Subject: Hand-held luggage scale for next season

Hello,

We sell travel goods through airport shops and online. Our customers want to check a suitcase at home or in a hotel room before the airline does. Please design a digital luggage scale that is held in one hand while it lifts the bag.

It should weigh up to 50 kg, in kilograms or pounds, in steps of 50 g or finer, and be right within 1% when held level. Nobody holds a heavy bag level, so we want it within 2% with the handle tilted by 10 degrees. People jerk bags off the floor: 60 kg must do no harm. It has to take closed bag handles up to 40 mm thick, and suit hands up to 100 mm across.

It travels in the luggage that it weighs. Please keep the whole scale under 110 g with its battery, and the handle, with whatever is fixed to it, within 160 x 36 x 55 mm. It will be used indoors and dry, often in a dim hallway, so the reading must show there.

The battery should be a kind that any kiosk sells, last for 500 weighings of a minute each, and be changed without tools. A small child must not get it out; IEC 62368-1 applies.

We expect to sell 300,000 a year and can pay 4 euros each at the factory door. The maker builds kitchen scales. Its toolroom makes only plain moulds that open in one straight line, without slides, and final assembly is by hand with screwdrivers and soldering irons.

Could you send us a proposal with the weak points named?

Kind regards,
Purchasing, travel goods

---

**What 50 kg in 50 g steps asks for**

The rated load is 50 x 9.81 = 490 N, and the overload is 588 N. One step is a thousandth of full scale. A spring and dial with 40 mm of travel would move 0.04 mm a step, which nobody can read. So the load strains a piece of metal, and a foil strain gauge bridge reads it.

The load is never plumb to the handle. The bag must therefore hang freely, and all its weight must pass through the sensor on the way to the hand.

**Hand above, bag below**

The handle is a bar with a neck in its middle, and the fingers close round it on both sides of the neck. A 100 mm hand plus a 14 mm neck needs 114 mm; the bar is 140 mm long and 32 mm wide.

The case could be split lengthwise into two halves, but then the neck would be split too, and its screws would hold it shut under load. Instead, the lower shell is one trough with a whole neck. The fingers bear on it directly under the load's seats. The cover only closes the top and ends, and carries the display, key and board.

**The beam that weighs**

A straight tension bar in the neck is the simplest sensor. For 63 MPa in aluminium it needs 490 / 63 = 7.8 mm² of section, which is poor footing for a 7 mm wide gauge and weak against side pull. A beam lying along the handle has room for both.

A plain cantilever reads bending moment: with its gauge 10 mm from the hook, a shift of 0.1 mm gives 1% error. The beam is therefore a parallelogram, cut by two 4.2 mm bores and a slot, whose bridge reads the load and hardly where it sits. It is 6061-T6, 10 mm square, with four webs of 2.65 mm. Each pair of webs shares 490 N over 6 mm: 245 x 3 / 11.7 = 63 MPa in bending, and the hook's lever adds 27 MPa. That makes 90 MPa, a third of yield. The bridge gives about 1.5 mV/V, or 4.5 mV at 3 V, so a step is 4.5 µV. That is within reach of a scale chip which uses the bridge voltage as its reference.

The beam's heel is screwed to a steel plate, which takes 490 x 17 = 8,330 N·mm. A flat strip 18.5 mm wide and 1.5 mm thick would see 1,200 MPa. Folded up into a channel 8.75 mm high, the plate sees about 160 MPa, well inside S355.

**A hook that hangs clear of the handle**

The hook hangs by a nut with a ball face, in a 90 degree seat in the beam. It swivels, and swings 1.6 degrees before its stem meets the beam's own 4.7 mm hole. From there the side pull goes into the beam; only a hard pull flexes the stem as far as the neck. The play of the beam's and the plate's screws lets the stem sit 0.1 + 0.2 x 20.5 / 11 + 0.15 = 0.6 mm off centre. Hanging plumb, the wire still clears the neck's 8.6 mm bore by 2.3 - 0.6 = 1.7 mm where it is straight. At 50 kg and 10 degrees of tilt the stem moves about 0.35 + 0.69 + 0.27 = 1.3 mm there: its play in the beam's hole, its free swing below that, and its flex. A 7.6 mm bore would leave it 1.2 mm, and it would touch. But the hook's first bend starts 1 mm inside the neck, and stands out 0.3 mm further at the neck's edge. That leaves 1.7 - 0.3 = 1.4 mm on that side, and the stem's lean lifts the bend and uses up the rest, so it may touch at about 10 degrees. A neck 1.5 mm shorter would end beside straight wire and keep the 1.7 mm.

The hook's wire is 4 mm thick. In its eye the load acts 3.75 mm off the wire's centre: 490 x 3.75 / 6.28 = 293 MPa, times 1.7 for the tight curve, plus 39 MPa direct, gives about 540 MPa. Hardened boron steel at 44 HRC yields near 1,200 MPa. A 3.0 mm wire would reach that at 60 kg.

The stem asks for more than the eye. At 60 kg, with the handle tilted by 20 degrees, it bends over the edge of the beam's hole, and its flex leaves the load a lever of 32 mm: 588 x sin 18° x 32 / 6.28 = 925 MPa, plus 47 MPa direct, gives about 970 MPa. A 3.6 mm wire would reach about 1,200 MPa there, where it yields and may drop the bag. The M4 thread sits 7 mm higher, where two fifths of the bending reach it, and sees about 870 MPa.

If the scale is set down on its hook, the stem meets the board after 0.75 mm. A rib of the cover backs the board there, and the nut is still in its seat, which it enters by 1.15 mm.

**Closed handles, 40 mm thick**

An open hook for a 40 mm handle would carry the load more than 20 mm off its wire, and need wire over 5 mm thick. Webbing does it with less weight and folds flat. A 20 mm polyester strap is sewn round the base of a triangular ring, and its other end carries a steel clasp that hooks over the same base. The bag's pull keeps the clasp seated; slack, it lifts off by hand. Each leg carries 245 N.

**Display, light and one key**

A 42 x 18 mm segment LCD lies over an acrylic light guide with one LED at its end. That lights the digits in a dim hallway with one lamp. The LCD joins the board through a rubber connector strip, which needs no soldering.

On/zero and unit share one rocker over two snap domes. A pin in its middle stops both from being pressed at once.

**A battery for adults only**

Two AAA cells would weigh about 23 g of the 110 g allowed. A CR2032 weighs 3 g and gives 3 V alone. It stands upright across the handle, so its opening takes only 9.6 mm of the length that fingers pull on. Its carrier latches on both sides: both ears must be pinched while it is drawn down.

**Plain moulds and 4 euros**

At 300,000 a year, moulds and progressive dies pay for themselves. The price keeps milling to one piece, the beam, which starts as square bar. The plate, clasp and contacts are stamped, the hook is formed from wire, and its nut is pressed from powder and sintered.

Shell, cover, key and carrier are ABS; window and light guide are clear acrylic. The battery opening is a notch through both sides and the bottom of the shell, so a straight pull forms it. The carrier's mould opens along the cell's axis.

Ring, LCD, connector strip, gauge, domes, cell and 13 screws are bought. The ring comes bare. It is threaded on the soft hook before the eye is closed, and the pair is hardened and plated together. At 44 HRC plating can leave hydrogen in the steel and make it brittle, so the pair must be baked right after.

**Putting it together**

1. Bond, wire and coat the gauge; screw beam to plate and plate into shell.
2. Have the supplier hang the clasp on the ring, thread the strap and sew it.
3. Pass the hook up through the neck and lock the nut on. Check that the stem hangs in the middle of the neck.
4. Lay the cover face down, fill it, and screw in the board with its contacts and domes.
5. Solder four leads, close the case with two screws, push in the battery, and calibrate with a known mass.

**Check against the brief**

- 50 kg, 50 g steps, 1% when level: to be tested; the signal allows it.
- 2% at 10 degrees: to be tested, and tight. The tilt alone costs 1.5% (cos 10° = 0.985), so a level scale may read at most 2 - 1.5 = 0.5% low. By the sum above, the hook's bend may touch the neck at 50 kg, so the neck must become 1.5 mm shorter.
- 60 kg: hook, beam and plate stay below yield by these sums, with a plumb pull, and the hook's stem also at 20 degrees of tilt. Nut, beam screws, ring, strap, clasp, stitching and shell are to be tested, and so is the beam under a tilted pull. No stop protects the beam just above 60 kg; the plate, 0.5 mm below its free end, acts only in gross overload.
- 40 mm bag handles: met; the closed loop is about 175 mm round.
- 100 mm hands: met.
- Handle size: 140 x 32 x 46.6 mm with key and neck. But the hook stays on and can't fold away, and with it the height is 62.9 mm, against 55 mm allowed. Does it count as fixed, though it swivels? Unless you say no, this is missed, and hook and neck must become 8 mm shorter.
- Mass: not shown yet. The estimate of about 100 g is less than a tenth under the 110 g limit, and the model lacks LED and chip; a full set of pieces must be weighed before release. The steel in the load path is what makes it this heavy.
- Kilograms and pounds: to be programmed in the chip; the key has a switch for it. Reading in a dim hallway: to be tested.
- Kiosk battery, changed without tools: met, with a CR2032. Child safety to IEC 62368-1: to be tested; if it fails, the carrier needs a screw, and changing the cell a tool; would a coin do?
- 500 weighings: to be tested. At an estimated 9 mA, 220 mAh gives about 1,470 minutes, but a coin cell yields less at that current.
- Dry use: met; the case is not sealed.
- Moulds without slides: met. Hand assembly: met but for the strap, whose bar tacks need a sewing machine, the hook nut, which needs a spanner, and the glued joints. Hook, ring, clasp and strap come ready sewn from a supplier, and there is no release without one; may the maker add a spanner and glue?
- 4 euros: not costed; pieces, moulds and labour must be priced before release. Single milled piece, plain moulds and one chip serve it.

**Still to be drawn**

The model below has none of these yet.

- Neck: 1.5 mm shorter; no release before it is drawn.
- Hook and neck: both 8 mm shorter, the neck on top of its 1.5 mm, unless you say that the hook doesn't count as fixed; release waits for your answer.
- Battery screw: only if the child test fails; release waits for that test.
- LED, scale chip and the board's other small parts: the board is drawn bare, with only a gap for the LED; their room must be checked.

design.py (build123d, millimetres) builds the pieces and their assembly, and ends with product, the parts list, where each made piece names the folder of its shop programs. Its other words: bodies: what moves as one, the first standing still; joins: how the copies of a body hold; joints: a tree, each at 0 in the pose drawn; after: joints that move first; holds_by: the pair that keeps a setting, or hand, or load; flexible: thin and springy; stops: copies that meet at the end of a range; cables: drawn only; order: each copy with the way it comes from, and how far; show: about six seconds of the product at work; stands: false if it is held, hung or bolted down; comes_out: pulls right out; slack: loose by nature, but captive; along: threaded on before the wire is fixed; slings: cloth or cord fast to two bodies; bends: pressed aside as the other moves; in_place: wound, tied or threaded where it sits; limbs: a latch, tab or flap that bends as part of its piece; carries: the load of its use; yearly: how many are made in a year; spec: the ratings, loads, sizes and flows of such a product; turn: leaves its place by turning.

FILE: design.py
"""Digital luggage scale, 50 kg. Heights count from the crown of the cover."""
from functools import cache
from math import asin, atan2, copysign, cos, degrees, hypot, radians, sin, sqrt, tan

from build123d import *


# Case
LENGTH, WIDTH, END_Z = 140, 32, -36
CROWN_R, END_R, END_LEAN, END_CORNER_R, EDGE_R = 830, 30, 2, 11.5, 0.6
SHELL_W, BELLY_Z, BELLY_R, ARCH_R = 31.4, -30.5, 11, 500
NECK_Z, NECK_TIP_D, NECK_ROOT_D = -46, 11.4, 14
COVER_WALL, WALL, RIB, DRAFT, CORE_DRAFT = 1.6, 1.8, 1.1, 1, 0.6
NECK_BORE, NECK_BLEND, COLLAR_D = 8.6, 2.5, 12.4
LIP_L, LIP_Y, LIP_Z = 94, 13.1, -5.5
CASE_SCREWS, PILLAR_D, PILLAR_Z, HEAD_Z = [(-63.5, 0), (63.5, 0)], 7, -28, -29.6
BOSS_D, PILOT_D, CLEAR_D, HEAD_BORE = 4.6, 1.75, 2.5, 4.6  # for 2.2 tapping screws
PLAY = 0.2

# Key
PAD_X, PAD_L, PAD_W, PAD_R, KEY_TOP, KEY_DIP = -23.5, 26.5, 16, 5, 0.6, 0.4
KEY_SEAT, KEY_FLANGE, KEY_WALL, KEY_PIN_D, KEY_PLAY = -2.9, 1, 1.1, 2.2, 0.1
KEY_OFFSET, KEY_TRAVEL, DOME_D, DOME_T = 6.5, 0.3, 7, 0.05
KEYS = [(PAD_X - KEY_OFFSET, 0), (PAD_X + KEY_OFFSET, 0)]
KEY_RIDGE = KEY_SEAT - KEY_PLAY  # the key rests on its domes with play above, so that no tolerance holds it pressed
KEY_ROCK = degrees(asin(KEY_TRAVEL / KEY_OFFSET))
KEY_FOOT = KEY_RIDGE - (PAD_L / 2 + KEY_FLANGE) * tan(radians(KEY_ROCK)) - KEY_FLANGE

# Display
WINDOW_X, WINDOW_L, WINDOW_W = 28.5, 39, 13.6
WINDOW_T, LEDGE = 1.1, 0.9
LCD_L, LCD_W, LCD_T, LCD_Z, LCD_STEP = 42, 18, 2, -4.7, 2.5
ZEBRA_W, ZEBRA_H, GUIDE_T, GUIDE_GAP, FILM_T = 2, 3, 1.2, 0.3, 0.1  # the zebra strip is squeezed to 2.5
GROOVES, GROOVE_H, GROOVE_YIELD = 40, 0.12, 0.75  # together they turn this share of the light
ZEBRA_Y, GUIDE_Y = (LCD_W - LCD_STEP) / 2, -LCD_STEP / 2

# Circuit board
BOARD_X, BOARD_W, BOARD_T, TONGUE_X, TONGUE_W = (-56.2, 51), 26.6, 1, -44, 14
SCREW_Y = 11.2
BOARD_SCREWS = [(x, y) for x in (-40, 11, 44) for y in (-SCREW_Y, SCREW_Y)] + [(WINDOW_X, SCREW_Y)]  # three along the zebra strip
BOARD_BOSS_D, BOARD_PILOT_D, BOARD_HOLE_D = 3.7, 1.35, 1.9  # for 1.7 tapping screws
LEAD_PADS, LEAD_HOLE_D = [(-11.5, y) for y in (-3.6, -1.2, 1.2, 3.6)], 0.8
BOARD_TOP = LCD_Z - LCD_T - GUIDE_GAP - GUIDE_T
BOARD_Z = BOARD_TOP - BOARD_T

# Battery
BAY_X, BAY_L, BAY_TOP, EAR_R, EAR_GAP = -50.5, 9.6, -17.5, 2, 0.6  # the gap over each ear takes a fingernail
CELL_D, CELL_T, CELL_Z, CELL_PLAY = 20, 3.2, -20.8, 0.15  # CR2032 to IEC 60086
CRADLE_WALL, CRADLE_LIP, CRADLE_GAP = 1.2, 1.6, 10
WEB_W, WEB_HOLE_D, WEB_HOLE_Y, WEB_HOLE_Z = 21, 1.6, 8.5, -29
NUB_ANGLES, NUB_W, NUB_X, NUB_LAP = (0, 146, 214), 3, 2.3, 0.5
CATCH_Y, CATCH_BACK, CATCH_T, CATCH_Z, CATCH_TOP, BARB = 13.5, 2.6, 1.15, -12.5, -9.6, 0.85
EAR_ROOT, CATCH_BEND = (11.5, -29), 3.6  # where an ear bends, and the degrees that free its catch
CHUTE_L, CHUTE_TOP, RAIL_Z, RAIL_X, RAIL_W = 10.1, -10, -24, 3.4, 1.3
FIN_Y, FIN_T, FIN_Z, FIN_LEAD, FIN_FOOT = 9.7, 1.2, -15.2, 2, 0.7
CONTACT_T, CONTACT_W, CONTACT_R, CONTACT_X, CONTACT_Z, FOLD_R, FOLD_Z = 0.25, 5, 1.5, 4.3, -19.5, 0.65, -27.3
FOOT_L, FOOT_W, FOOT_GAP, PIN_Y, PIN_W, PIN_L, PIN_HOLE_D = 2.8, 1.8, 0.35, 1.9, 0.7, 1.4, 0.9
CRADLE_R = CELL_D / 2 + CELL_PLAY

# Load cell
BEAM_X, BEAM_W, BEAM_H, SEAT_X, RELIEF = (-4.5, 35.5), 10, 10, 17, 0.5
BORES_X, BORE_D, SLOT_W, BEAM_SCREWS_X, THREAD_D = (7, 13), 4.2, 3, (20.5, 31.5), 4  # M4
SOCKET_D, SOCKET_HOLE_D = 7.3, 4.7  # a seat of 90 degrees, over a close hole that backs the hook's stem
GAUGE_L, GAUGE_W, GAUGE_T, COAT_T, COAT_LAP = 9, 7, 0.1, 0.8, 1
PLATE_X, PLATE_Z, PLATE_T, PLATE_FLAT, PLATE_R = (-14, 43.5), -23.9, 1.5, 11, 2.25
FLANGE_H, FLANGE_END_H, FLANGE_X, PLATE_SCREWS = 5, 2, (2, 28), [(-10, 0), (39.5, 0)]
STEM_HOLE_D, BEAM_HOLE_D, RIBS_X = 7, 4.2, (0, 14, *(x for x, _ in PLATE_SCREWS))  # close holes keep the beam in line
BEAM_Z = PLATE_Z + PLATE_T
BEAM_TOP = BEAM_Z + BEAM_H
BORE_Z = (BEAM_H + RELIEF) / 2
GAUGE_X = sum(BORES_X) / 2

# Hook, ring, clasp and strap
HOOK_D, RING_D = 4, 2.8
EYE_R, EYE_Z, CRANK_Z, CRANK_L = 3.75, -56.5, -45, 7.6
TIP_L, TIP_LEAN = 5, 10  # the eye is closed round the ring, to a throat of 1.7
STEM_THREAD_L, STEM_PROUD, KNOCK_RIB = 4.8, 0.3, (7, -1.6)  # M4, rolled on the wire's end, which is first drawn down to 3.5
BALL_R, NUT_AF, NUT_H, NUT_LAND = 4.5, 7, 3.3, 0.3
RING_H, APEX_R, CORNER_X, CORNER_R = 21, 3.5, 9.1, 2.8
STRAP_W, STRAP_T = 20, 1
TACK_L, TACK_W, TACK_H, TACKS_AT = 18, 2.5, 0.3, (5, 25)  # from each end of the webbing, in laps of 30
CLASP_T, TONGUE, CLASP_W, SHOULDER, CLASP_L = 1.5, 12.5, 26, 14, 25
CLASP_R, SHOULDER_R = 4, 2
CLASP_RETURN, CLASP_TILT = 6, 70
SLOT_AT, SLOT_H, SLOT_L, SLOT_R = 17.5, 4, 21, 0.8
TWIST, RING_SWING, STRAP_SWING = 5, 15, 22
PIVOT_Z = BEAM_TOP - SOCKET_D / 2 + BALL_R * sqrt(2)
NUT_TOP = PIVOT_Z - sqrt(BALL_R**2 - (THREAD_D / 2 + NUT_LAND) ** 2) + NUT_H
STEM_TOP = NUT_TOP + STEM_PROUD
RING_DROP = EYE_R - (HOOK_D + RING_D) / 2 + RING_H
LOOP_R = (RING_D + STRAP_T) / 2 + 0.1
CURL_R = LOOP_R + (STRAP_T + CLASP_T) / 2 + 0.1
TOP = 138.4


def run_out(wheel, heading, length):
    """The end of a course, so far along the straight that touches a wheel at this heading."""
    end = Vector(wheel[:2]) + Vector(length, -wheel[2]).rotate(Axis.Z, heading)
    return end.X, end.Y, 0


# Bent pieces follow a course: a start, wheels (x, y, radius; negative turns right) and an end.
EYE = (0, EYE_Z, -EYE_R)
HOOK = [(0, STEM_TOP, 0), (EYE_R, CRANK_Z, EYE_R), (0, CRANK_Z - CRANK_L, -EYE_R), EYE, run_out(EYE, 90 - TIP_LEAN, TIP_L)]
RING = [(0, 0, 0), (CORNER_X, CORNER_R, CORNER_R), (0, RING_H - APEX_R, APEX_R), (-CORNER_X, CORNER_R, CORNER_R), (0, 0, 0)]
CLASP = [(CLASP_L, -CURL_R, 0), (0, 0, -CURL_R), (CLASP_RETURN, CURL_R, 0)]
TOUCH_X, FOOT_Z = (CELL_T + CONTACT_T) / 2, BOARD_Z - CONTACT_T / 2
CONTACT = [(CONTACT_X - FOOT_L, FOOT_Z, 0), (CONTACT_X - FOLD_R, FOOT_Z - FOLD_R, -FOLD_R), (CONTACT_X - FOLD_R, FOLD_Z, -FOLD_R),
           (TOUCH_X + CONTACT_R, CONTACT_Z, -CONTACT_R), (TOUCH_X + 0.8, CONTACT_Z + 2, 0)]
BAR_X, BAR_R, TUCK_R, LAP = SLOT_AT + SLOT_H + 0.6, 1.5, 2, STRAP_T + 0.04
FRONT = -CURL_R - BAR_R
BACK_BEND, FRONT_BEND = (14, LOOP_R - 75, -75), (35, FRONT - 20, 20)
BACK_LAP, FRONT_LAP = [(x, y, -r - LAP) for x, y, r in (BACK_BEND, FRONT_BEND)]
STRAP = [run_out(BACK_LAP, 165, -1.6), BACK_LAP, (5, LOOP_R - LAP - TUCK_R, TUCK_R), (0, 0, -LOOP_R),  # sewn round the ring
         BACK_BEND, (74.5, -29.5, -2.5), (84.5, -3.5, -30), FRONT_BEND,  # the loop for the bag
         (BAR_X, -CURL_R, -BAR_R), (CLASP_L, -CURL_R, -BAR_R),  # through the clasp
         (CLASP_L + 4, FRONT + LAP + TUCK_R, TUCK_R), FRONT_LAP, run_out(FRONT_LAP, -44.5, 7.7)]


def legs(course):
    """For each straight of a course: its heading, its length and the turn that follows it."""
    runs = []
    for (x0, y0, r0), (x1, y1, r1) in zip(course, course[1:]):
        span = hypot(x1 - x0, y1 - y0)
        runs.append((degrees(atan2(y1 - y0, x1 - x0) - asin((r1 - r0) / span)), sqrt(span**2 - (r1 - r0) ** 2)))
    turns = [(b[0] - a[0]) % copysign(360, wheel[2]) for a, b, wheel in zip(runs, runs[1:], course[1:])]
    return [(*run, turn) for run, turn in zip(runs, [*turns, 0])]


def track(course, left=0):
    """The line of a course, or one that runs beside it."""
    at = Vector(course[0][:2]) + Vector(0, left).rotate(Axis.Z, legs(course)[0][0])
    with BuildLine() as line:
        for (heading, length, turn), wheel in zip(legs(course), course[1:]):
            straight = PolarLine(at, length, heading)
            if turn:
                at = JernArc(straight @ 1, straight % 1, abs(wheel[2] - left), turn) @ 1
    return line.wire()


def strip(course, thickness):
    """The section of a strip that is bent along a course."""
    a, b = track(course, thickness / 2), track(course, -thickness / 2)
    ends = [Edge.make_line(p, min(b @ 0, b @ 1, key=lambda q: (q - p).length)) for p in (a @ 0, a @ 1)]
    return Face(Wire([*a.edges(), *b.edges(), *ends]))


@cache
def arch(inset=0):
    """All that lies under the cover's outer face, or under a face inset from it."""
    end_x, low = LENGTH / 2 - inset, END_Z - 24
    with BuildPart() as part:
        with BuildSketch(Plane.XZ) as side:
            with Locations((0, -CROWN_R)):
                Circle(CROWN_R - inset)
            with Locations((0, low)):
                Trapezoid(2 * (end_x + 24 * tan(radians(END_LEAN))), 70, 90 - END_LEAN, align=(Align.CENTER, Align.MIN), mode=Mode.INTERSECT)
            fillet(side.vertices().filter_by_position(Axis.Y, -10, 0), END_R - inset)
        extrude(amount=WIDTH, both=True)
    return part.part


def trough(width, bottom, radius, lean=DRAFT):
    """A U with leaning sides, as wide as given at the crown's height."""
    with BuildSketch() as section:
        half = [(width / 2 + z * tan(radians(lean)), z) for z in (bottom, 5)]
        Polygon(*half, *[(-y, z) for y, z in half[::-1]], align=None)
        fillet(section.vertices().group_by(Axis.Y)[0], radius)
    return section.sketch


@cache
def belly(inset=0):
    """The shell's trough, which arches down toward both ends."""
    axis = Axis((0, 0, BELLY_Z - ARCH_R), (0, 1, 0))
    section = Plane.YZ * trough(SHELL_W - 2 * inset, BELLY_Z + inset, BELLY_R - inset)
    with BuildPart() as part:
        revolve(section.rotate(axis, -10).faces(), axis, 20)
    return part.part


def belly_z(x):
    return BELLY_Z - ARCH_R + sqrt(ARCH_R**2 - x**2)


@cache
def window_seat():
    with BuildPart() as part:
        with BuildSketch(Plane.XY.offset(-5)), Locations((WINDOW_X, 0)):
            RectangleRounded(WINDOW_L, WINDOW_W, 0.6)
        extrude(amount=6)
        add(arch(WINDOW_T), mode=Mode.SUBTRACT)
    return part.part


@cache
def neck_bore():
    with BuildPart() as part:
        with BuildSketch(Plane.XY.offset(NECK_Z)):
            Circle(NECK_BORE / 2)
        extrude(amount=PLATE_Z - NECK_Z, taper=-DRAFT)
    return part.part


def battery_bay():
    with BuildPart() as bay:
        with BuildSketch(Plane.XZ) as notch, Locations((BAY_X, BAY_TOP)):
            Trapezoid(BAY_L + 2 * 20 * tan(radians(DRAFT)), 20, 90 - DRAFT, align=(Align.CENTER, Align.MAX))
            fillet(notch.vertices().group_by(Axis.Y)[-1], EAR_R)
        extrude(amount=WIDTH, both=True)
    return bay.part


def make_cover():
    with BuildPart() as inside:
        with BuildSketch(Plane.XY.offset(LIP_Z)), GridLocations(0, 2 * LIP_Y, 1, 2):  # lips that find the shell's rim
            Rectangle(LIP_L, RIB)
        extrude(amount=-LIP_Z, taper=-DRAFT)
        with BuildSketch(Plane.XY.offset(KEY_SEAT)), Locations((PAD_X, 0)):  # collar that guides the key
            RectangleRounded(PAD_L + 2 * RIB, PAD_W + 2 * RIB, PAD_R + RIB)
        extrude(amount=-KEY_SEAT)
        with BuildSketch(Plane.XY.offset(BOARD_TOP + PLAY)), Locations((WINDOW_X, 0)):  # pocket for the display
            Rectangle(LCD_L + 2 * (PLAY + RIB), LCD_W + 2 * (PLAY + RIB))
        extrude(amount=-BOARD_TOP, taper=-DRAFT)
        with BuildSketch(Plane.XY.offset(BOARD_TOP + PLAY)), Locations((WINDOW_X, 0)):
            Rectangle(LCD_L + 2 * PLAY, LCD_W + 2 * PLAY)
        extrude(amount=-BOARD_TOP, taper=DRAFT, mode=Mode.SUBTRACT)
        with Locations((WINDOW_X - LCD_L / 2, GUIDE_Y, BOARD_TOP)):  # gap for the LED
            Box(4, 4, 4, mode=Mode.SUBTRACT)
        with BuildSketch(Plane.XY.offset(BOARD_TOP)), Locations((0, KNOCK_RIB[1])):  # backs the board where the hook's stem meets it if pushed up
            Rectangle(KNOCK_RIB[0], RIB - PLAY)
        extrude(amount=-BOARD_TOP, taper=-CORE_DRAFT)
        with BuildSketch(Plane.XY.offset(LCD_Z)), Locations((WINDOW_X, 0)):  # bezel that the display lies against
            Rectangle(WINDOW_L + 0.4, WINDOW_W + 0.8)
            with Locations((0, ZEBRA_Y + 0.5)), GridLocations(LCD_L / 4, 0, 4, 1):  # ribs that back the glass over the zebra strip
                Rectangle(RIB, 3)
        extrude(amount=-LCD_Z, taper=-DRAFT)
        with BuildSketch(Plane.XY.offset(BOARD_TOP)), Locations(BOARD_SCREWS):
            Circle(BOARD_BOSS_D / 2)
        extrude(amount=-BOARD_TOP, taper=-DRAFT)
        with BuildSketch(Plane.XY.offset(PILLAR_Z)):
            with Locations(CASE_SCREWS):
                Circle(BOSS_D / 2)
            with Locations([(x + copysign(4, x), y) for x, y in CASE_SCREWS]):  # ties to the end walls
                Rectangle(6, RIB)
        extrude(amount=20, taper=-DRAFT)
        add(arch(COVER_WALL - 0.3), mode=Mode.INTERSECT)
    with BuildPart() as cover:
        with BuildSketch(Plane.YZ):
            add(trough(WIDTH, END_Z, END_CORNER_R, lean=0))
        extrude(amount=LENGTH, both=True)
        add(arch(), mode=Mode.INTERSECT)
        fillet([e for e in cover.edges() if arch().shell().distance_to(e @ 0.5) < 0.01 and (abs((e @ 0.5).Y) > 1 or (e @ 0.5).Z < END_Z + 1)], EDGE_R)
        add(arch(COVER_WALL), mode=Mode.SUBTRACT)
        add(inside.part)
        with BuildSketch(Plane.XY.offset(KEY_SEAT)), Locations((PAD_X, 0)):
            RectangleRounded(PAD_L, PAD_W, PAD_R)
        extrude(amount=5, mode=Mode.SUBTRACT)
        add(window_seat(), mode=Mode.SUBTRACT)
        with BuildSketch(Plane.XY.offset(LCD_Z)), Locations((WINDOW_X, 0)):
            Rectangle(WINDOW_L - 2 * LEDGE, WINDOW_W - 2 * LEDGE)
        extrude(amount=5, taper=DRAFT, mode=Mode.SUBTRACT)
        for z, screws, diameter, depth in ((BOARD_TOP, BOARD_SCREWS, BOARD_PILOT_D, 5.2), (PILLAR_Z, CASE_SCREWS, PILOT_D, 12)):
            with BuildSketch(Plane.XY.offset(z)), Locations(screws):
                Circle(diameter / 2)
            extrude(amount=depth, taper=CORE_DRAFT, mode=Mode.SUBTRACT)
    return cover.part


def make_shell():
    """The trough with its neck. Fingers bear on it at both sides of the neck, right under the plate's seats."""
    with BuildPart() as inside:
        with BuildSketch(Plane.XY.offset(PLATE_Z)):  # seats of the backing plate
            Circle(COLLAR_D / 2)
            with Locations(PLATE_SCREWS):
                Circle(BOSS_D / 2)
            with Locations([(x, 0) for x in RIBS_X]):
                Rectangle(RIB, WIDTH)
        extrude(amount=-10, taper=-DRAFT)
        with BuildSketch(Plane.XY.offset(BOARD_Z - PLAY)), Locations((PAD_X, 0)):  # wall that backs the board under the key
            Rectangle(RIB, WIDTH)
        extrude(amount=-25, taper=-CORE_DRAFT)
        with BuildSketch(Plane.XY.offset(CHUTE_TOP)), Locations((BAY_X, 0)), GridLocations(CHUTE_L + RIB, 0, 2, 1):  # chute for the carrier
            Rectangle(RIB, WIDTH)
        extrude(amount=-25, taper=-CORE_DRAFT)
        with BuildSketch(Plane.XY.offset(PILLAR_Z)), Locations(CASE_SCREWS):
            Circle(PILLAR_D / 2)
        extrude(amount=-8, taper=-DRAFT)
        add(belly(WALL / 2), mode=Mode.INTERSECT)
    with BuildPart() as shell:
        add(belly())
        with Locations((0, 0, NECK_Z)):
            Cone(NECK_TIP_D / 2, NECK_ROOT_D / 2, BELLY_Z + WALL - NECK_Z, align=(Align.CENTER, Align.CENTER, Align.MIN))
        fillet([e for e in shell.edges(Select.NEW) if e.bounding_box().size.Z < 2 and e.center().Z > NECK_Z + 1], NECK_BLEND)
        fillet(shell.edges().sort_by(Axis.Z)[0], EDGE_R)
        add(belly(WALL), mode=Mode.SUBTRACT)
        add(inside.part)
        add(arch(COVER_WALL), mode=Mode.INTERSECT)
        add([neck_bore(), battery_bay()], mode=Mode.SUBTRACT)
        with BuildSketch(Plane.XY.offset(RAIL_Z)), Locations((BAY_X, 0)):
            for side, reach, y in ((-1, RAIL_X, FIN_Y + CELL_PLAY + RAIL_W / 2),  # rails that guide and stop the carrier's fins
                                   (1, RAIL_X, FIN_Y - FIN_T / 2),  # ribs that bar the fins if it is turned round
                                   *[(side, CONTACT_X + CONTACT_T / 2, 0) for side in (-1, 1)]):  # ribs behind the contacts
                length = (CHUTE_L + RIB) / 2 - reach
                with Locations(*{(side * (reach + length / 2), at) for at in (-y, y)}):
                    Rectangle(length, RAIL_W)
        extrude(amount=CHUTE_TOP - RAIL_Z, taper=CORE_DRAFT)
        with BuildSketch(Plane.XY.offset(CATCH_Z)), Locations((BAY_X, 0)):  # ledges for the catches
            Rectangle(BAY_L, 2 * (CATCH_Y + BARB + PLAY / 2))
        extrude(amount=-CATCH_Z, taper=-DRAFT, mode=Mode.SUBTRACT)
        with BuildSketch(Plane.XY.offset(PLATE_Z)), Locations(PLATE_SCREWS):
            Circle(PILOT_D / 2)
        extrude(amount=-5.6, taper=CORE_DRAFT, mode=Mode.SUBTRACT)
        with Locations(Plane.XY.offset(PILLAR_Z)), Locations(CASE_SCREWS):
            Hole(CLEAR_D / 2, 3)
        with BuildSketch(Plane.XY.offset(HEAD_Z)), Locations(CASE_SCREWS):
            Circle(HEAD_BORE / 2)
        extrude(amount=-8, taper=-DRAFT, mode=Mode.SUBTRACT)
    return shell.part


def key_outline(grow):
    return RectangleRounded(PAD_L + 2 * grow, PAD_W + 2 * grow, PAD_R + grow)

def make_key():
    """One dished rocker over both domes. It rocks on the ridge of its flange, and its middle pin keeps it from pressing both."""
    ceiling, dish_r = KEY_TOP - KEY_DIP - KEY_WALL, PAD_L**2 / (8 * KEY_DIP)
    with BuildPart() as flange:
        with BuildSketch(Plane.XY.offset(KEY_FOOT)):
            key_outline(KEY_FLANGE - PLAY)
        extrude(amount=KEY_TOP - KEY_FOOT)
        for way in (-1, 1):
            split(bisect_by=Plane.XY.rotated((0, way * KEY_ROCK, 0)).moved(Pos(0, 0, KEY_RIDGE)), keep=Keep.BOTTOM)
    with BuildPart() as key:
        with BuildSketch(Plane.XY.offset(KEY_FOOT)):
            key_outline(-PLAY)
        extrude(amount=KEY_TOP - KEY_FOOT + 1, taper=DRAFT)
        with Locations((0, 0, KEY_TOP - KEY_DIP + dish_r)):
            Cylinder(dish_r, WIDTH, rotation=(90, 0, 0), mode=Mode.SUBTRACT)
        fillet(key.faces().sort_by(Axis.Z)[-1].edges(), EDGE_R)
        add(flange.part)
        with BuildSketch(Plane.XY.offset(KEY_FOOT)):
            key_outline(-PLAY - KEY_WALL)
        extrude(amount=ceiling - KEY_FOOT, taper=DRAFT, mode=Mode.SUBTRACT)
        for z, pins in ((BOARD_TOP + KEY_TRAVEL + DOME_T, [(-KEY_OFFSET, 0), (KEY_OFFSET, 0)]), (BOARD_TOP + KEY_PLAY, [(0, 0)])):
            with BuildSketch(Plane.XY.offset(z)), Locations(pins):
                Circle(KEY_PIN_D / 2)
            extrude(amount=ceiling - z, taper=-DRAFT)
    return key.part


def make_window():
    with BuildPart() as window:
        with BuildSketch(Plane.XY.offset(-5)), Locations((WINDOW_X, 0)):
            RectangleRounded(WINDOW_L - 2 * PLAY, WINDOW_W - 2 * PLAY, 0.5)
        extrude(amount=6)
        add(arch(), mode=Mode.INTERSECT)
        add(arch(WINDOW_T), mode=Mode.SUBTRACT)
    return window.part


def make_film():
    """A white one under the light guide reflects, and a frosted one over it evens the light out"""
    with BuildPart() as film:
        with BuildSketch():
            RectangleRounded(LCD_L, LCD_W - LCD_STEP, 0.5)
        extrude(amount=FILM_T)
    return film.part


def make_light_guide():
    """Lit from its -x end. V-grooves in its back turn the light upward, and stand closer as it fades"""
    shares = [(1 - (1 - GROOVE_YIELD) ** (n / (GROOVES + 1))) / GROOVE_YIELD for n in range(1, GROOVES + 1)]
    with BuildPart() as guide:
        with BuildSketch():
            RectangleRounded(LCD_L, LCD_W - LCD_STEP, 0.5)
        extrude(amount=GUIDE_T)
        with BuildSketch(Plane.XZ), Locations([((LCD_L - 1) * (share - 0.5), 0) for share in shares]):
            RegularPolygon(GROOVE_H, 4)
        extrude(amount=LCD_W, both=True, mode=Mode.SUBTRACT)
    return guide.part

def carrier_section(x, inset=0):
    """The shell's section at x from the middle of the carrier."""
    return trough(SHELL_W + 0.1 - x / 50 - 2 * inset, belly_z(BAY_X + x) + inset, BELLY_R - inset)


def round_cell(shape):
    """Copies of a shape, drawn under the cell's centre, at each nub of the cradle."""
    return [Pos(0, 0, CELL_Z) * Rot(angle, 0, 0) * shape for angle in NUB_ANGLES]


def make_carrier():
    """A drawer that holds the cell upright and latches in the shell. Both ears are pinched with about 6 N to free it, and it then draws out with about 1 N."""
    half, ear_top, outer = BAY_L / 2 - PLAY, BAY_TOP - EAR_GAP, CRADLE_R + CRADLE_WALL
    wall, crest, back, root = CRADLE_R + 0.1, CELL_D / 2 - NUB_LAP, CATCH_Y - CATCH_T, ear_top - EAR_R
    with BuildPart() as nub:  # the cell snaps in behind it, and is pushed out from the back
        with BuildSketch(Plane.XZ):
            ramp = wall - crest
            Polygon((NUB_X - ramp - 0.1, -wall), (NUB_X - 0.1, -crest), (NUB_X, -crest), (NUB_X + ramp, -wall),
                    (NUB_X + ramp, 0.15 - outer), (NUB_X - ramp - 0.1, 0.15 - outer), align=None)
        extrude(amount=NUB_W / 2, both=True)
    with BuildPart() as window:  # in the lip, for the steel that forms a nub
        with BuildSketch(Plane.YZ.offset(NUB_X)), Locations((0, -wall)):
            Rectangle(NUB_W, 2 * CRADLE_LIP, align=(Align.CENTER, Align.MIN))
        extrude(amount=-CELL_T - 2 * RIB, taper=-CORE_DRAFT)
    with BuildPart() as catches:
        with BuildSketch(Plane.YZ, mode=Mode.PRIVATE) as section:
            with BuildLine():  # a flat ramp to go in, and a square face to hold
                Polyline((back, root), (CATCH_Y, root), (CATCH_Y, CATCH_Z + PLAY), (CATCH_Y + BARB, CATCH_Z + PLAY),
                         (CATCH_Y + BARB, CATCH_Z + 3 * PLAY), (CATCH_Y - PLAY, CATCH_TOP), (back, CATCH_TOP), close=True)
            make_face()
            mirror(about=Plane.YZ)
        for reach in (half, -CATCH_BACK):  # on the +x side they lead the way into the chute
            extrude(section.sketch, reach, dir=(1, 0, 0), taper=CORE_DRAFT)
        with BuildSketch(Plane.XZ), Locations((half, CATCH_TOP)):
            RegularPolygon(1.5, 4)
        extrude(amount=WIDTH, both=True, mode=Mode.SUBTRACT)
    with BuildPart() as carrier:
        for x in (-half, half):
            with BuildSketch(Plane.YZ.offset(x)):
                add(carrier_section(x))
        loft(ruled=True)
        for way in (-1, 1):
            with BuildSketch(Plane.YZ):
                add(carrier_section(0, WALL))
            extrude(amount=way * BAY_L, taper=-DRAFT, mode=Mode.SUBTRACT)
        with BuildSketch(Plane.YZ):
            with BuildLine():  # roots of the catches
                Polyline((back, BAY_TOP), (back, root), (CATCH_Y + BARB, root - 2), (CATCH_Y + BARB, BAY_TOP), close=True)
            make_face()
            mirror(about=Plane.YZ)
        extrude(amount=BAY_L / 2, both=True, taper=CORE_DRAFT)
        with BuildSketch(Plane.XZ) as ears, Locations((0, ear_top)):
            Rectangle(2 * half, 20, align=(Align.CENTER, Align.MAX))
            fillet(ears.vertices().group_by(Axis.Y)[-1], EAR_R)
        extrude(amount=WIDTH, both=True, mode=Mode.INTERSECT)
        for reach in (CELL_T / 2, -CELL_T / 2 - RIB):
            with BuildSketch(Plane.YZ), Locations((0, CELL_Z)):  # cradle, on a web that leaves the ears free to bend
                Circle(outer)
                Rectangle(WEB_W, outer, align=(Align.CENTER, Align.MAX))
                with Locations((0, -CELL_Z)):
                    add(carrier_section(0, WALL / 2), mode=Mode.INTERSECT)
            extrude(amount=reach, taper=DRAFT)
        with BuildSketch(Plane.YZ), Locations((0, WEB_HOLE_Z)), GridLocations(2 * WEB_HOLE_Y, 0, 2, 1):  # cored against sinks
            Circle(WEB_HOLE_D / 2)
        extrude(amount=CELL_T / 2 + RIB, both=True, taper=-DRAFT, mode=Mode.SUBTRACT)
        with Locations((0, 0, CELL_Z)):
            Cylinder(CELL_D / 2 - CRADLE_LIP, BAY_L, rotation=(0, 90, 0), mode=Mode.SUBTRACT)
        with BuildSketch(Plane.YZ.offset(-CELL_T / 2)), Locations((0, CELL_Z)):  # the cell is laid in from +x, on a lip
            Circle(CRADLE_R)
        extrude(amount=CELL_T, taper=-DRAFT, mode=Mode.SUBTRACT)
        add(round_cell(window.part), mode=Mode.SUBTRACT)
        add(round_cell(nub.part))
        with Locations((0, 0, CELL_Z)):  # open at the top for the contacts
            Box(BAY_L, CRADLE_GAP, CELL_D, align=(Align.CENTER, Align.CENTER, Align.MIN), mode=Mode.SUBTRACT)
        with BuildSketch(Plane.YZ.offset(-CELL_T / 2 - RIB)):
            inner = FIN_Y - FIN_T
            with BuildLine():  # fins, which find the shell's rails and stop on their ends
                Polyline((inner, RAIL_Z - FIN_T), (FIN_Y + FIN_FOOT, RAIL_Z - FIN_T), (FIN_Y + FIN_FOOT, RAIL_Z), (FIN_Y, RAIL_Z), (FIN_Y, FIN_Z),
                         (FIN_Y - FIN_LEAD, FIN_Z + FIN_LEAD), (FIN_Y - FIN_LEAD, FIN_Z), (inner, FIN_Z - FIN_T), close=True)
            make_face()
            mirror(about=Plane.YZ)
        extrude(amount=half - CELL_T / 2 - RIB, dir=(-1, 0, 0), taper=DRAFT)
        add(catches.part)
    return carrier.part


def make_contact():
    """It stands under the board on two pins and a foot, with its back on a rib of the shell. The leaf is folded up, so the cell meets no free end."""
    shoulder = CONTACT_W / 2 - FOOT_W / 2 - FOOT_GAP
    with BuildPart() as contact:
        with BuildSketch(Plane.XZ):
            add(strip(CONTACT, CONTACT_T))
        extrude(amount=CONTACT_W / 2, both=True)
        with BuildSketch(Plane.YZ), Locations((0, BOARD_Z)):  # foot
            Rectangle(CONTACT_W, 2 * PIN_L)
            Rectangle(FOOT_W, 2 * PIN_L, mode=Mode.SUBTRACT)
        extrude(amount=2 * CONTACT_X, mode=Mode.SUBTRACT)
        with BuildSketch(Plane.YZ.offset(CONTACT_X)), Locations((0, BOARD_Z)):  # shoulders and pins
            with GridLocations(CONTACT_W - shoulder, 0, 2, 1):
                Rectangle(shoulder, PIN_L, align=(Align.CENTER, Align.MAX))
            with GridLocations(2 * PIN_Y, 0, 2, 1):
                Rectangle(PIN_W, 2 * PIN_L)
        extrude(amount=CONTACT_T / 2, both=True)
    return contact.part


def board_outline():
    tongue, body = [(BOARD_X[0], TONGUE_W / 2), (TONGUE_X, TONGUE_W / 2)], [(TONGUE_X, BOARD_W / 2), (BOARD_X[1], BOARD_W / 2)]
    with BuildSketch() as outline:
        Polygon(*[(x, -y) for x, y in tongue + body], *(tongue + body)[::-1], align=None)
        fillet(outline.vertices(), 1)
    return outline.sketch


def make_board():
    with BuildPart() as board:
        extrude(board_outline(), BOARD_T, dir=(0, 0, 1))
        with Locations(BOARD_SCREWS):
            Hole(BOARD_HOLE_D / 2)
        with Locations(LEAD_PADS):
            Hole(LEAD_HOLE_D / 2)
        with Locations((BAY_X, 0)), GridLocations(2 * CONTACT_X, 2 * PIN_Y, 2, 2):
            Hole(PIN_HOLE_D / 2)
    return board.part


def make_beam():
    """A parallelogram with four webs of 2.65: 90 MPa under the gauges and about 1.5 mV/V at 50 kg."""
    with BuildPart() as beam:
        with BuildSketch(Plane.XZ):
            Polygon((BEAM_X[0], RELIEF), (SEAT_X, RELIEF), (SEAT_X, 0), (BEAM_X[1], 0), (BEAM_X[1], BEAM_H), (BEAM_X[0], BEAM_H), align=None)
            with Locations([(x, BORE_Z) for x in BORES_X]):
                Circle(BORE_D / 2, mode=Mode.SUBTRACT)
            with Locations((GAUGE_X, BORE_Z)):
                Rectangle(BORES_X[1] - BORES_X[0], SLOT_W, mode=Mode.SUBTRACT)
        extrude(amount=BEAM_W / 2, both=True)
        with Locations([(x, 0) for x in BEAM_SCREWS_X]):
            Hole(THREAD_D / 2)
        with Locations((0, 0, BEAM_H)):  # seat of the hook's nut
            CounterSinkHole(SOCKET_HOLE_D / 2, SOCKET_D / 2, counter_sink_angle=90)
    return beam.part


def make_plate():
    """A channel that takes the beam's moment, and spreads the load over the shell's ribs."""
    side, bend_r = PLATE_FLAT / 2 + PLATE_R + PLATE_T / 2, PLATE_R + PLATE_T / 2
    low = PLATE_T + PLATE_R
    channel = [(-side, low + FLANGE_H, 0), (-PLATE_FLAT / 2, low, bend_r), (PLATE_FLAT / 2, low, bend_r), (side, low + FLANGE_H, 0)]
    with BuildPart() as plate:
        with BuildSketch(Plane.YZ.offset(PLATE_X[0])):
            add(strip(channel, PLATE_T))
        extrude(amount=PLATE_X[1] - PLATE_X[0])
        with BuildSketch(Plane.XZ):  # the flanges fall toward the ends
            Polygon((PLATE_X[0], 0), (PLATE_X[1], 0), (PLATE_X[1], low + FLANGE_END_H), (FLANGE_X[1], low + FLANGE_H), (FLANGE_X[0], low + FLANGE_H), (PLATE_X[0], low + FLANGE_END_H), align=None)
        extrude(amount=WIDTH, both=True, mode=Mode.INTERSECT)
        with Locations(PLATE_SCREWS):
            Hole(CLEAR_D / 2)
        with Locations([(x, 0) for x in BEAM_SCREWS_X]):
            Hole(BEAM_HOLE_D / 2)
        Hole(STEM_HOLE_D / 2)
    return plate.part


def bent_wire(course, diameter, plane):
    path = plane * track(course)
    with BuildPart() as wire:
        with BuildSketch(Plane(path @ 0, z_dir=path % 0)):
            Circle(diameter / 2)
        sweep(path=path)
    return wire.part


def make_hook():
    """It hangs by its nut, free to swivel. The beam's hole ends its swing, so it hangs clear of the neck, which backs it only under a hard side pull."""
    return bent_wire(HOOK, HOOK_D, Plane.YZ)


def make_hook_nut():
    """Its ball face lies 1.15 deep in the beam's seat, and the board lets the hook rise by only 0.75"""
    with BuildPart() as nut:
        Sphere(BALL_R)
        with BuildSketch(Plane.XY.offset(NUT_TOP - PIVOT_Z)):
            RegularPolygon(NUT_AF / 2, 6, major_radius=False)
        extrude(amount=-NUT_H, mode=Mode.INTERSECT)
        Hole(THREAD_D / 2)
    return nut.part


def clasp_outline(top):
    """The clasp from the front: x runs down from the ring's base, and the tongue reaches up to top."""
    half = [(top, TONGUE / 2), (SHOULDER, TONGUE / 2), (SHOULDER, CLASP_W / 2), (CLASP_L, CLASP_W / 2)]
    with BuildSketch() as outline:
        Polygon(*[(x, -y) for x, y in half], *half[::-1], align=None)
        fillet(outline.vertices().filter_by(lambda v: abs(v.Y) > TONGUE / 2 + 1), CLASP_R)
        fillet(outline.vertices().filter_by(lambda v: abs(v.Y) < TONGUE / 2 + 1 and abs(v.X - SHOULDER) < 0.1), SHOULDER_R)
        with Locations((SLOT_AT + SLOT_H / 2, 0)):
            RectangleRounded(SLOT_H, SLOT_L, SLOT_R, mode=Mode.SUBTRACT)
    return outline.sketch


def make_clasp():
    with BuildPart() as clasp:
        with BuildSketch():
            add(strip(CLASP, CLASP_T))
        extrude(amount=CLASP_W / 2, both=True)
        with BuildSketch(Plane.XZ):
            add(clasp_outline(-2 * CURL_R))
        extrude(amount=2 * CURL_R, both=True, mode=Mode.INTERSECT)
    return clasp.part


def make_strap():
    """Both ends are folded back by 1.5 times its width, and bar-tacked twice."""
    with BuildPart() as strap:
        with BuildSketch():
            add(strip(STRAP, STRAP_T))
        extrude(amount=STRAP_W / 2, both=True)
    return strap.part


def tack_places():
    face = track(STRAP, STRAP_T / 2)
    shares = [share for at in TACKS_AT for share in (at / face.length, 1 - at / face.length)]
    return [Plane(face @ u, x_dir=face % u, z_dir=(face % u).rotate(Axis.Z, 90)).location for u in shares]


# Bought parts
def make_ring():
    """A stock triangle for 20 mm webbing, welded shut in its base."""
    return bent_wire(RING, RING_D, Plane.XZ)


def make_lcd():
    with BuildPart() as lcd:
        Box(LCD_L, LCD_W, LCD_T, align=(Align.CENTER, Align.CENTER, Align.MAX))
        with Locations((0, ZEBRA_Y, -LCD_T)):  # ledge with the contacts
            Box(LCD_L, LCD_STEP, LCD_T, mode=Mode.SUBTRACT)
    return lcd.part


def make_block(length, width, height):
    with BuildPart() as block:
        Box(length, width, height, align=(Align.CENTER, Align.CENTER, Align.MIN))
    return block.part


def make_coat():
    """Laps over the gauge onto the metal all round."""
    with BuildPart() as coat:
        add(make_block(GAUGE_L + 2 * COAT_LAP, GAUGE_W + 2 * COAT_LAP, GAUGE_T + COAT_T))
        add(make_block(GAUGE_L, GAUGE_W, GAUGE_T), mode=Mode.SUBTRACT)
    return coat.part


def make_dome():
    with BuildPart() as dome:
        with BuildSketch(Plane.XZ):
            with BuildLine():
                for lift in (0, DOME_T):
                    TangentArc((0, KEY_TRAVEL + lift), (DOME_D / 2, lift), tangent=(1, 0))
                for x, z in ((0, KEY_TRAVEL), (DOME_D / 2, 0)):
                    Line((x, z), (x, z + DOME_T))
            make_face()
        revolve(axis=Axis.Z)
    return dome.part


def make_cell():
    """The smaller face, toward +z, is minus."""
    with BuildPart() as cell:
        Cylinder(CELL_D / 2, CELL_T)
        chamfer(cell.edges().sort_by(Axis.Z)[-1], 0.4)
    return cell.part


def make_screw(d, length, head_d, head_h, point=0):
    with BuildPart() as screw:
        with BuildSketch(Plane.XZ):
            tip = [(0.1 * d, -length), (d / 2, point - length)] if point else [(d / 2, -length)]
            Polygon((0, -length), *tip, (d / 2, 0), (head_d / 2, 0), (head_d / 2, 0.4 * head_h), (head_d / 3, head_h), (0, head_h), align=None)
        revolve(axis=Axis.Z)
        with BuildSketch(Plane.XY.offset(head_h)):  # cross recess
            Rectangle(head_d / 2, d / 5)
            Rectangle(d / 5, head_d / 2)
        extrude(amount=-0.6 * head_h, mode=Mode.SUBTRACT)
    return screw.part


CASE = Pos(0, 0, TOP)
AT_HOOK = CASE * Rot(0, 0, TWIST)
AT_GUIDE = CASE * Pos(WINDOW_X, GUIDE_Y, BOARD_TOP + FILM_T)
AT_EYE = AT_HOOK * Pos(0, 0, EYE_Z)
AT_RING = AT_EYE * Rot(-RING_SWING, 0, 0) * Pos(0, 0, -RING_DROP)
AT_STRAP = AT_RING * Rot(RING_SWING - STRAP_SWING, 0, 0) * Rot(0, 90, 0)
UP = Rot(180, 0, 0)

if __name__ == "__main__":
    dome, contact, film, tack = make_dome(), make_contact(), make_film(), make_block(TACK_W, TACK_L, TACK_H)
    case_screw, plate_screw = make_screw(2.2, 9.5, 4.2, 1.8, 1.8), make_screw(2.2, 6.5, 4.2, 1.8, 1.8)
    board_screw, beam_screw = make_screw(1.7, 5, 3.2, 1.4, 1.4), make_screw(THREAD_D, 8, 8, 3.1)
    assembly = Compound(children=[
        CASE * make_shell(),  # Lower shell-1
        CASE * make_cover(),  # Top cover-1
        CASE * make_window(),  # Window-1
        CASE * Pos(PAD_X, 0) * make_key(),  # Key-1
        *[CASE * Pos(x, y, BOARD_TOP) * dome for x, y in KEYS],  # Key dome
        CASE * Pos(WINDOW_X, 0, LCD_Z) * make_lcd(),  # LCD-1
        CASE * Pos(WINDOW_X, ZEBRA_Y, BOARD_TOP) * make_block(LCD_L, ZEBRA_W, ZEBRA_H),  # Zebra strip-1
        AT_GUIDE * Pos(0, 0, GUIDE_T) * film,  # Diffuser-1
        AT_GUIDE * make_light_guide(),  # Light guide-1
        AT_GUIDE * Pos(0, 0, -FILM_T) * film,  # Reflector-1
        CASE * Pos(0, 0, BOARD_Z) * make_board(),  # Circuit board-1
        *[CASE * Pos(x, y, BOARD_Z) * UP * board_screw for x, y in BOARD_SCREWS],  # Board screw
        *[CASE * Pos(BAY_X, 0) * Rot(0, 0, turn) * contact for turn in (180, 0)],  # Battery contact
        CASE * Pos(BAY_X, 0) * make_carrier(),  # Battery carrier-1
        CASE * Pos(BAY_X, 0, CELL_Z) * Rot(0, -90, 0) * make_cell(),  # Coin cell-1
        CASE * Pos(0, 0, PLATE_Z) * make_plate(),  # Backing plate-1
        CASE * Pos(0, 0, BEAM_Z) * make_beam(),  # Load beam-1
        CASE * Pos(GAUGE_X, 0, BEAM_TOP) * make_block(GAUGE_L, GAUGE_W, GAUGE_T),  # Strain gauge-1
        CASE * Pos(GAUGE_X, 0, BEAM_TOP) * make_coat(),  # Gauge coat-1
        *[CASE * Pos(x, 0, PLATE_Z) * UP * beam_screw for x in BEAM_SCREWS_X],  # Beam screw
        *[CASE * Pos(x, y, BEAM_Z) * plate_screw for x, y in PLATE_SCREWS],  # Plate screw
        *[CASE * Pos(x, y, HEAD_Z) * UP * case_screw for x, y in CASE_SCREWS],  # Case screw
        AT_HOOK * make_hook(),  # Load hook-1
        CASE * Pos(0, 0, PIVOT_Z) * make_hook_nut(),  # Hook nut-1
        AT_RING * make_ring(),  # Ring-1
        AT_STRAP * make_strap(),  # Strap-1
        *[AT_STRAP * place * tack for place in tack_places()],  # Bar tack
        AT_STRAP * make_clasp(),  # Clasp-1
    ])


def spot(place, *point):
    return list((place * Pos(*point)).position)


def way(place, *vector):
    return [a - b for a, b in zip(spot(place, *vector), spot(place, 0, 0, 0))]


def copies(name, count):
    return [f"{name}-{n + 1}" for n in range(count)]


def made(folder, material, finish):
    return {"folder": folder, "material": material, "finish": finish}


def thread(male, top, length):
    return [{"male": male, "d": THREAD_D, "pitch": 0.7, "from": [0, 0, top], "to": [0, 0, top - length]}]


def put(names, side, travel):
    return {"put": names, "from": side, "travel": travel}


def lead(x, y):
    """A bridge lead: out of the coat that grips it, round the beam's fixed end, and clear of its free end to the pad at x, y."""
    side, beside, low = copysign(1, y), copysign(10, y) - 0.8 * y, BEAM_TOP - 1.5 + abs(y) / 2
    route = [((GAUGE_X + GAUGE_L / 2 - 1.5, 0.8 * y, BEAM_TOP + GAUGE_T), ABOVE), ((BEAM_SCREWS_X[0] + 3, y, BOARD_Z - 1.5), [1, 0, 0]),
             ((BEAM_X[1] - abs(y), side * BEAM_W / 2, BOARD_Z - 1.8), [0, side, 0]), ((BEAM_SCREWS_X[0], beside, low), [-1, 0, 0]),
             ((BEAM_X[0], beside, low), [-1, 0, 0]), ((x, y, BOARD_Z), ABOVE)]
    return [["case", spot(CASE, *point), heading] for point, heading in route]


ABOVE, BELOW = [0, 0, 1], [0, 0, -1]
TILTED = AT_STRAP * Rot(0, 0, -CLASP_TILT)
TACKS = copies("Bar tack", 2 * len(TACKS_AT))

product = {
    "name": "Digital luggage scale, 50 kg",
    "yearly": 300000,

    "pieces": {
        "Lower shell": made("shell", "ABS", "#2b2b2d plastic"),
        "Top cover": made("cover", "ABS", "#cfd0d3 paint"),
        "Window": made("window", "acrylic", "clear"),
        "Key": made("key", "ABS", "black plastic"),
        "Light guide": made("light_guide", "acrylic", "clear"),
        "Diffuser": made("film", "PET", "clear"),
        "Reflector": made("film", "PET", "white plastic"),
        "Circuit board": made("board", "FR4", "green plastic"),
        "Battery contact": {**made("contact", "phosphor bronze", "nickel"), "flexible": True},
        "Battery carrier": made("carrier", "ABS", "#2b2b2d plastic"),
        "Backing plate": made("plate", "structural steel S355", "zinc steel"),
        "Load beam": made("beam", "aluminium 6061-T6", "aluminium"),
        "Load hook": {**made("hook", "bolt steel 23MnB4", "nickel"), "threads": thread(True, STEM_TOP, STEM_THREAD_L)},
        "Hook nut": {**made("hook_nut", "sintered steel", "blackened steel"), "threads": thread(False, NUT_TOP - PIVOT_Z, NUT_H)},
        "Clasp": made("clasp", "steel C45", "nickel"),
        "Strap": made("strap", "fabric", "black fabric"),  # polyester webbing
        "Ring": {"bought": "welded triangle ring for 20 mm webbing, 2.8 wire, bare; hardened and plated with the hook, for a proof load of 1 kN", "material": "bolt steel 23MnB4", "finish": "nickel"},
        "Bar tack": {"bought": "bonded polyester thread Tex 70, 42 stitches", "material": "fabric", "finish": "black fabric"},
        "Key dome": {"bought": "snap dome 7 mm, 2 N", "material": "stainless spring steel 301", "finish": "stainless steel", "flexible": True},
        "LCD": {"bought": "segment LCD glass 42 x 18, 4 x 10 segments, 3 V", "material": "glass", "finish": "#35c820 plastic", "grams": 3.5},
        "Zebra strip": {"bought": "elastomer connector 42 x 2 x 3", "material": "silicone", "finish": "grey rubber"},
        "Coin cell": {"bought": "coin cell CR2032, 3 V", "material": "stainless steel 304", "finish": "stainless steel", "grams": 3},
        "Strain gauge": {"bought": "full-bridge foil strain gauge sensor, 4 x 1000 ohm, 3 V", "material": "PET", "finish": "#c07820 plastic"},
        "Gauge coat": {"bought": "nitrile rubber gauge coating", "material": "rubber NBR", "finish": "white rubber"},
        "Board screw": {"bought": "TAPPING 1.7x5"},
        "Plate screw": {"bought": "TAPPING 2.2x6.5"},
        "Case screw": {"bought": "TAPPING 2.2x9.5"},
        "Beam screw": {"bought": "ISO7045 M4x8"},
    },
    "bodies": {"case": [], "key": ["Key-1"], "carrier": ["Battery carrier-1", "Coin cell-1"], "hook": ["Load hook-1", "Hook nut-1"],
               "ring": ["Ring-1"], "strap": ["Strap-1", *TACKS], "clasp": ["Clasp-1"]},
    "joins": [["Strain gauge-1", "Load beam-1", "glue"], ["Gauge coat-1", "Load beam-1", "glue"],
              *[[screw, "Load beam-1", "glue"] for screw in copies("Beam screw", 2)],  # thread locker
              ["Hook nut-1", "Load hook-1", "glue"],  # high-strength thread locker
              ["Window-1", "Top cover-1", "glue"], *[[film, "Light guide-1", "glue"] for film in ("Diffuser-1", "Reflector-1")],  # taped at the edges
              *[[dome, "Circuit board-1", "glue"] for dome in copies("Key dome", 2)],  # taped over from above
              *[[contact, "Circuit board-1", "solder"] for contact in copies("Battery contact", 2)],
              *[[tack, "Strap-1", "sew"] for tack in TACKS], ["Coin cell-1", "Battery carrier-1", "snap"]],
    "joints": [
        {"name": "rocker", "type": "hinge", "on": "case", "moves": "key", "at": spot(CASE, PAD_X, 0, KEY_RIDGE), "axis": [0, 1, 0], "range": [-KEY_ROCK, KEY_ROCK]},
        {"name": "battery", "type": "slide", "on": "case", "moves": "carrier", "at": spot(CASE, BAY_X, 0, CELL_Z), "axis": BELOW, "range": [0, 28],
         "comes_out": True, "holds_by": ["Battery carrier-1", "Lower shell-1"], "after": {"front catch": CATCH_BEND, "back catch": CATCH_BEND}},
        {"name": "swivel", "type": "ball", "on": "case", "moves": "hook", "at": spot(CASE, 0, 0, PIVOT_Z), "axis": ABOVE, "slack": True},
        # The ring slides round the eye and rocks across it, about two centres 4 apart
        {"name": "swing", "type": "ball", "on": "hook", "moves": "ring", "at": spot(AT_EYE, 0, 0, 0), "axis": way(AT_EYE, 1, 0, 0), "slack": True},
        {"name": "fold", "type": "hinge", "on": "ring", "moves": "strap", "at": spot(AT_RING, 0, 0, 0), "axis": way(AT_RING, 1, 0, 0), "slack": True},
        # The strap's pull seats the clasp. Slack, it is tilted up and pushed off the ring's base
        {"name": "unhook", "type": "slide", "on": "strap", "moves": "clasp", "at": spot(AT_STRAP, 0, 0, 0), "axis": way(AT_STRAP, -1, 0, 0),
         "range": [0, 30], "comes_out": True, "holds_by": "hand", "after": {"fold": CLASP_TILT}},
    ],
    "limbs": [{"name": name, "of": "Battery carrier-1", "box": [[-BAY_L, min(side * EAR_ROOT[0], side * WIDTH), END_Z], [BAY_L, max(side * EAR_ROOT[0], side * WIDTH), 0]],
               "at": spot(CASE, BAY_X, side * EAR_ROOT[0], EAR_ROOT[1]), "axis": [side, 0, 0], "range": [0, CATCH_BEND]}  # an ear, with the catch that it carries
              for name, side in (("front catch", -1), ("back catch", 1))],
    "stops": [{"joint": "battery", "at": 0, "between": ["Battery carrier-1", "Lower shell-1"]}],
    "bends": [*[[dome, "Key-1"] for dome in copies("Key dome", 2)], *[[contact, "Coin cell-1"] for contact in copies("Battery contact", 2)]],
    "slings": [["Strap-1", "ring", "clasp"]],  # tacked to itself round the ring's base and the clasp's bar
    "cables": [{"d": 0.6, "finish": f"{colour} rubber", "through": lead(*pad)}  # long enough to solder with the top lying beside the shell
               for colour, pad in zip(("black", "white", "green", "red"), LEAD_PADS)],
    "order": [
        {"group": "load cell", "steps": [
            {"put": ["Load beam-1"]}, put(["Strain gauge-1"], ABOVE, 10), {"put": ["Gauge coat-1"], "in_place": "poured"},
            put(["Backing plate-1"], BELOW, 15), put(copies("Beam screw", 2), BELOW, 15)]},
        {"group": "hanger", "steps": [
            {"put": ["Load hook-1"]}, {"put": ["Ring-1"], "along": "Load hook-1"},  # threaded on the soft wire before its last bend closes the eye
            {"put": ["Clasp-1"], "turn": {"at": spot(AT_RING, 0, 0, 0), "axis": way(AT_RING, -1, 0, 0), "angle": CLASP_TILT},
             "path": [way(TILTED, -CLASP_RETURN - RING_D, 0, 0), way(TILTED, 0, -CURL_R - (CLASP_T + RING_D) / 2 - PLAY, 0), way(TILTED, CLASP_L, 0, 0)]},
            {"put": ["Strap-1"], "in_place": "threaded"}, {"put": TACKS, "in_place": "threaded"}]},
        {"group": "board", "steps": [
            {"put": ["Circuit board-1"]}, put(copies("Battery contact", 2), BELOW, 10), put(copies("Key dome", 2), ABOVE, 5)]},
        {"group": "backlight", "steps": [{"put": ["Light guide-1"]}, put(["Diffuser-1"], ABOVE, 5), put(["Reflector-1"], BELOW, 5)]},
        {"group": "top", "steps": [
            {"put": ["Top cover-1"]}, put(["Window-1"], ABOVE, 10), put(["Key-1"], BELOW, 40), put(["LCD-1"], BELOW, 40), put(["@backlight"], BELOW, 40),
            put(["Zebra strip-1"], BELOW, 40), put(["@board"], BELOW, 40), put(copies("Board screw", len(BOARD_SCREWS)), BELOW, 40)]},
        {"group": "battery", "steps": [{"put": ["Battery carrier-1"]}, put(["Coin cell-1"], [1, 0, 0], 10)]},
        {"put": ["Lower shell-1"]}, put(["@load cell"], ABOVE, 35), put(copies("Plate screw", 2), ABOVE, 35),
        put(["@hanger"], BELOW, 40), put(["Hook nut-1"], ABOVE, 20),
        put(["@top"], ABOVE, 40),  # after the four leads are soldered to its board
        put(copies("Case screw", 2), BELOW, 20), put(["@battery"], BELOW, 30),
    ],
    "show": [{"move": {"rocker": -KEY_ROCK}, "seconds": 0.4}, {"light": True, "seconds": 0.3}, {"move": {"rocker": KEY_ROCK}, "seconds": 0.5},
             {"move": {"rocker": 0}, "seconds": 0.3}, {"move": {"unhook": 5}, "seconds": 0.7}, {"move": {"unhook": 0}, "seconds": 0.7},
             {"move": {"swing.turn": 32}, "seconds": 1.6}, {"move": {"swivel.turn": 90}, "seconds": 1.5}],
    "carries": [{"on": ["Strap-1"], "newtons": 490}],
    "stands": False,
    "spec": {"volts": 3, "grams": 100, "size": [LENGTH, None, None],
             "loads": [{"on": "Load hook-1", "newtons": 490, "way": BELOW, "at": spot(AT_EYE, 0, 0, HOOK_D / 2 - EYE_R)},
                       {"on": "Ring-1", "newtons": 490, "way": way(AT_RING, 0, 0, -1)},
                       {"on": "Clasp-1", "newtons": 245, "way": way(AT_STRAP, 1, 0, 0), "at": spot(AT_STRAP, BAR_X, -CURL_R, 0)}]},
}
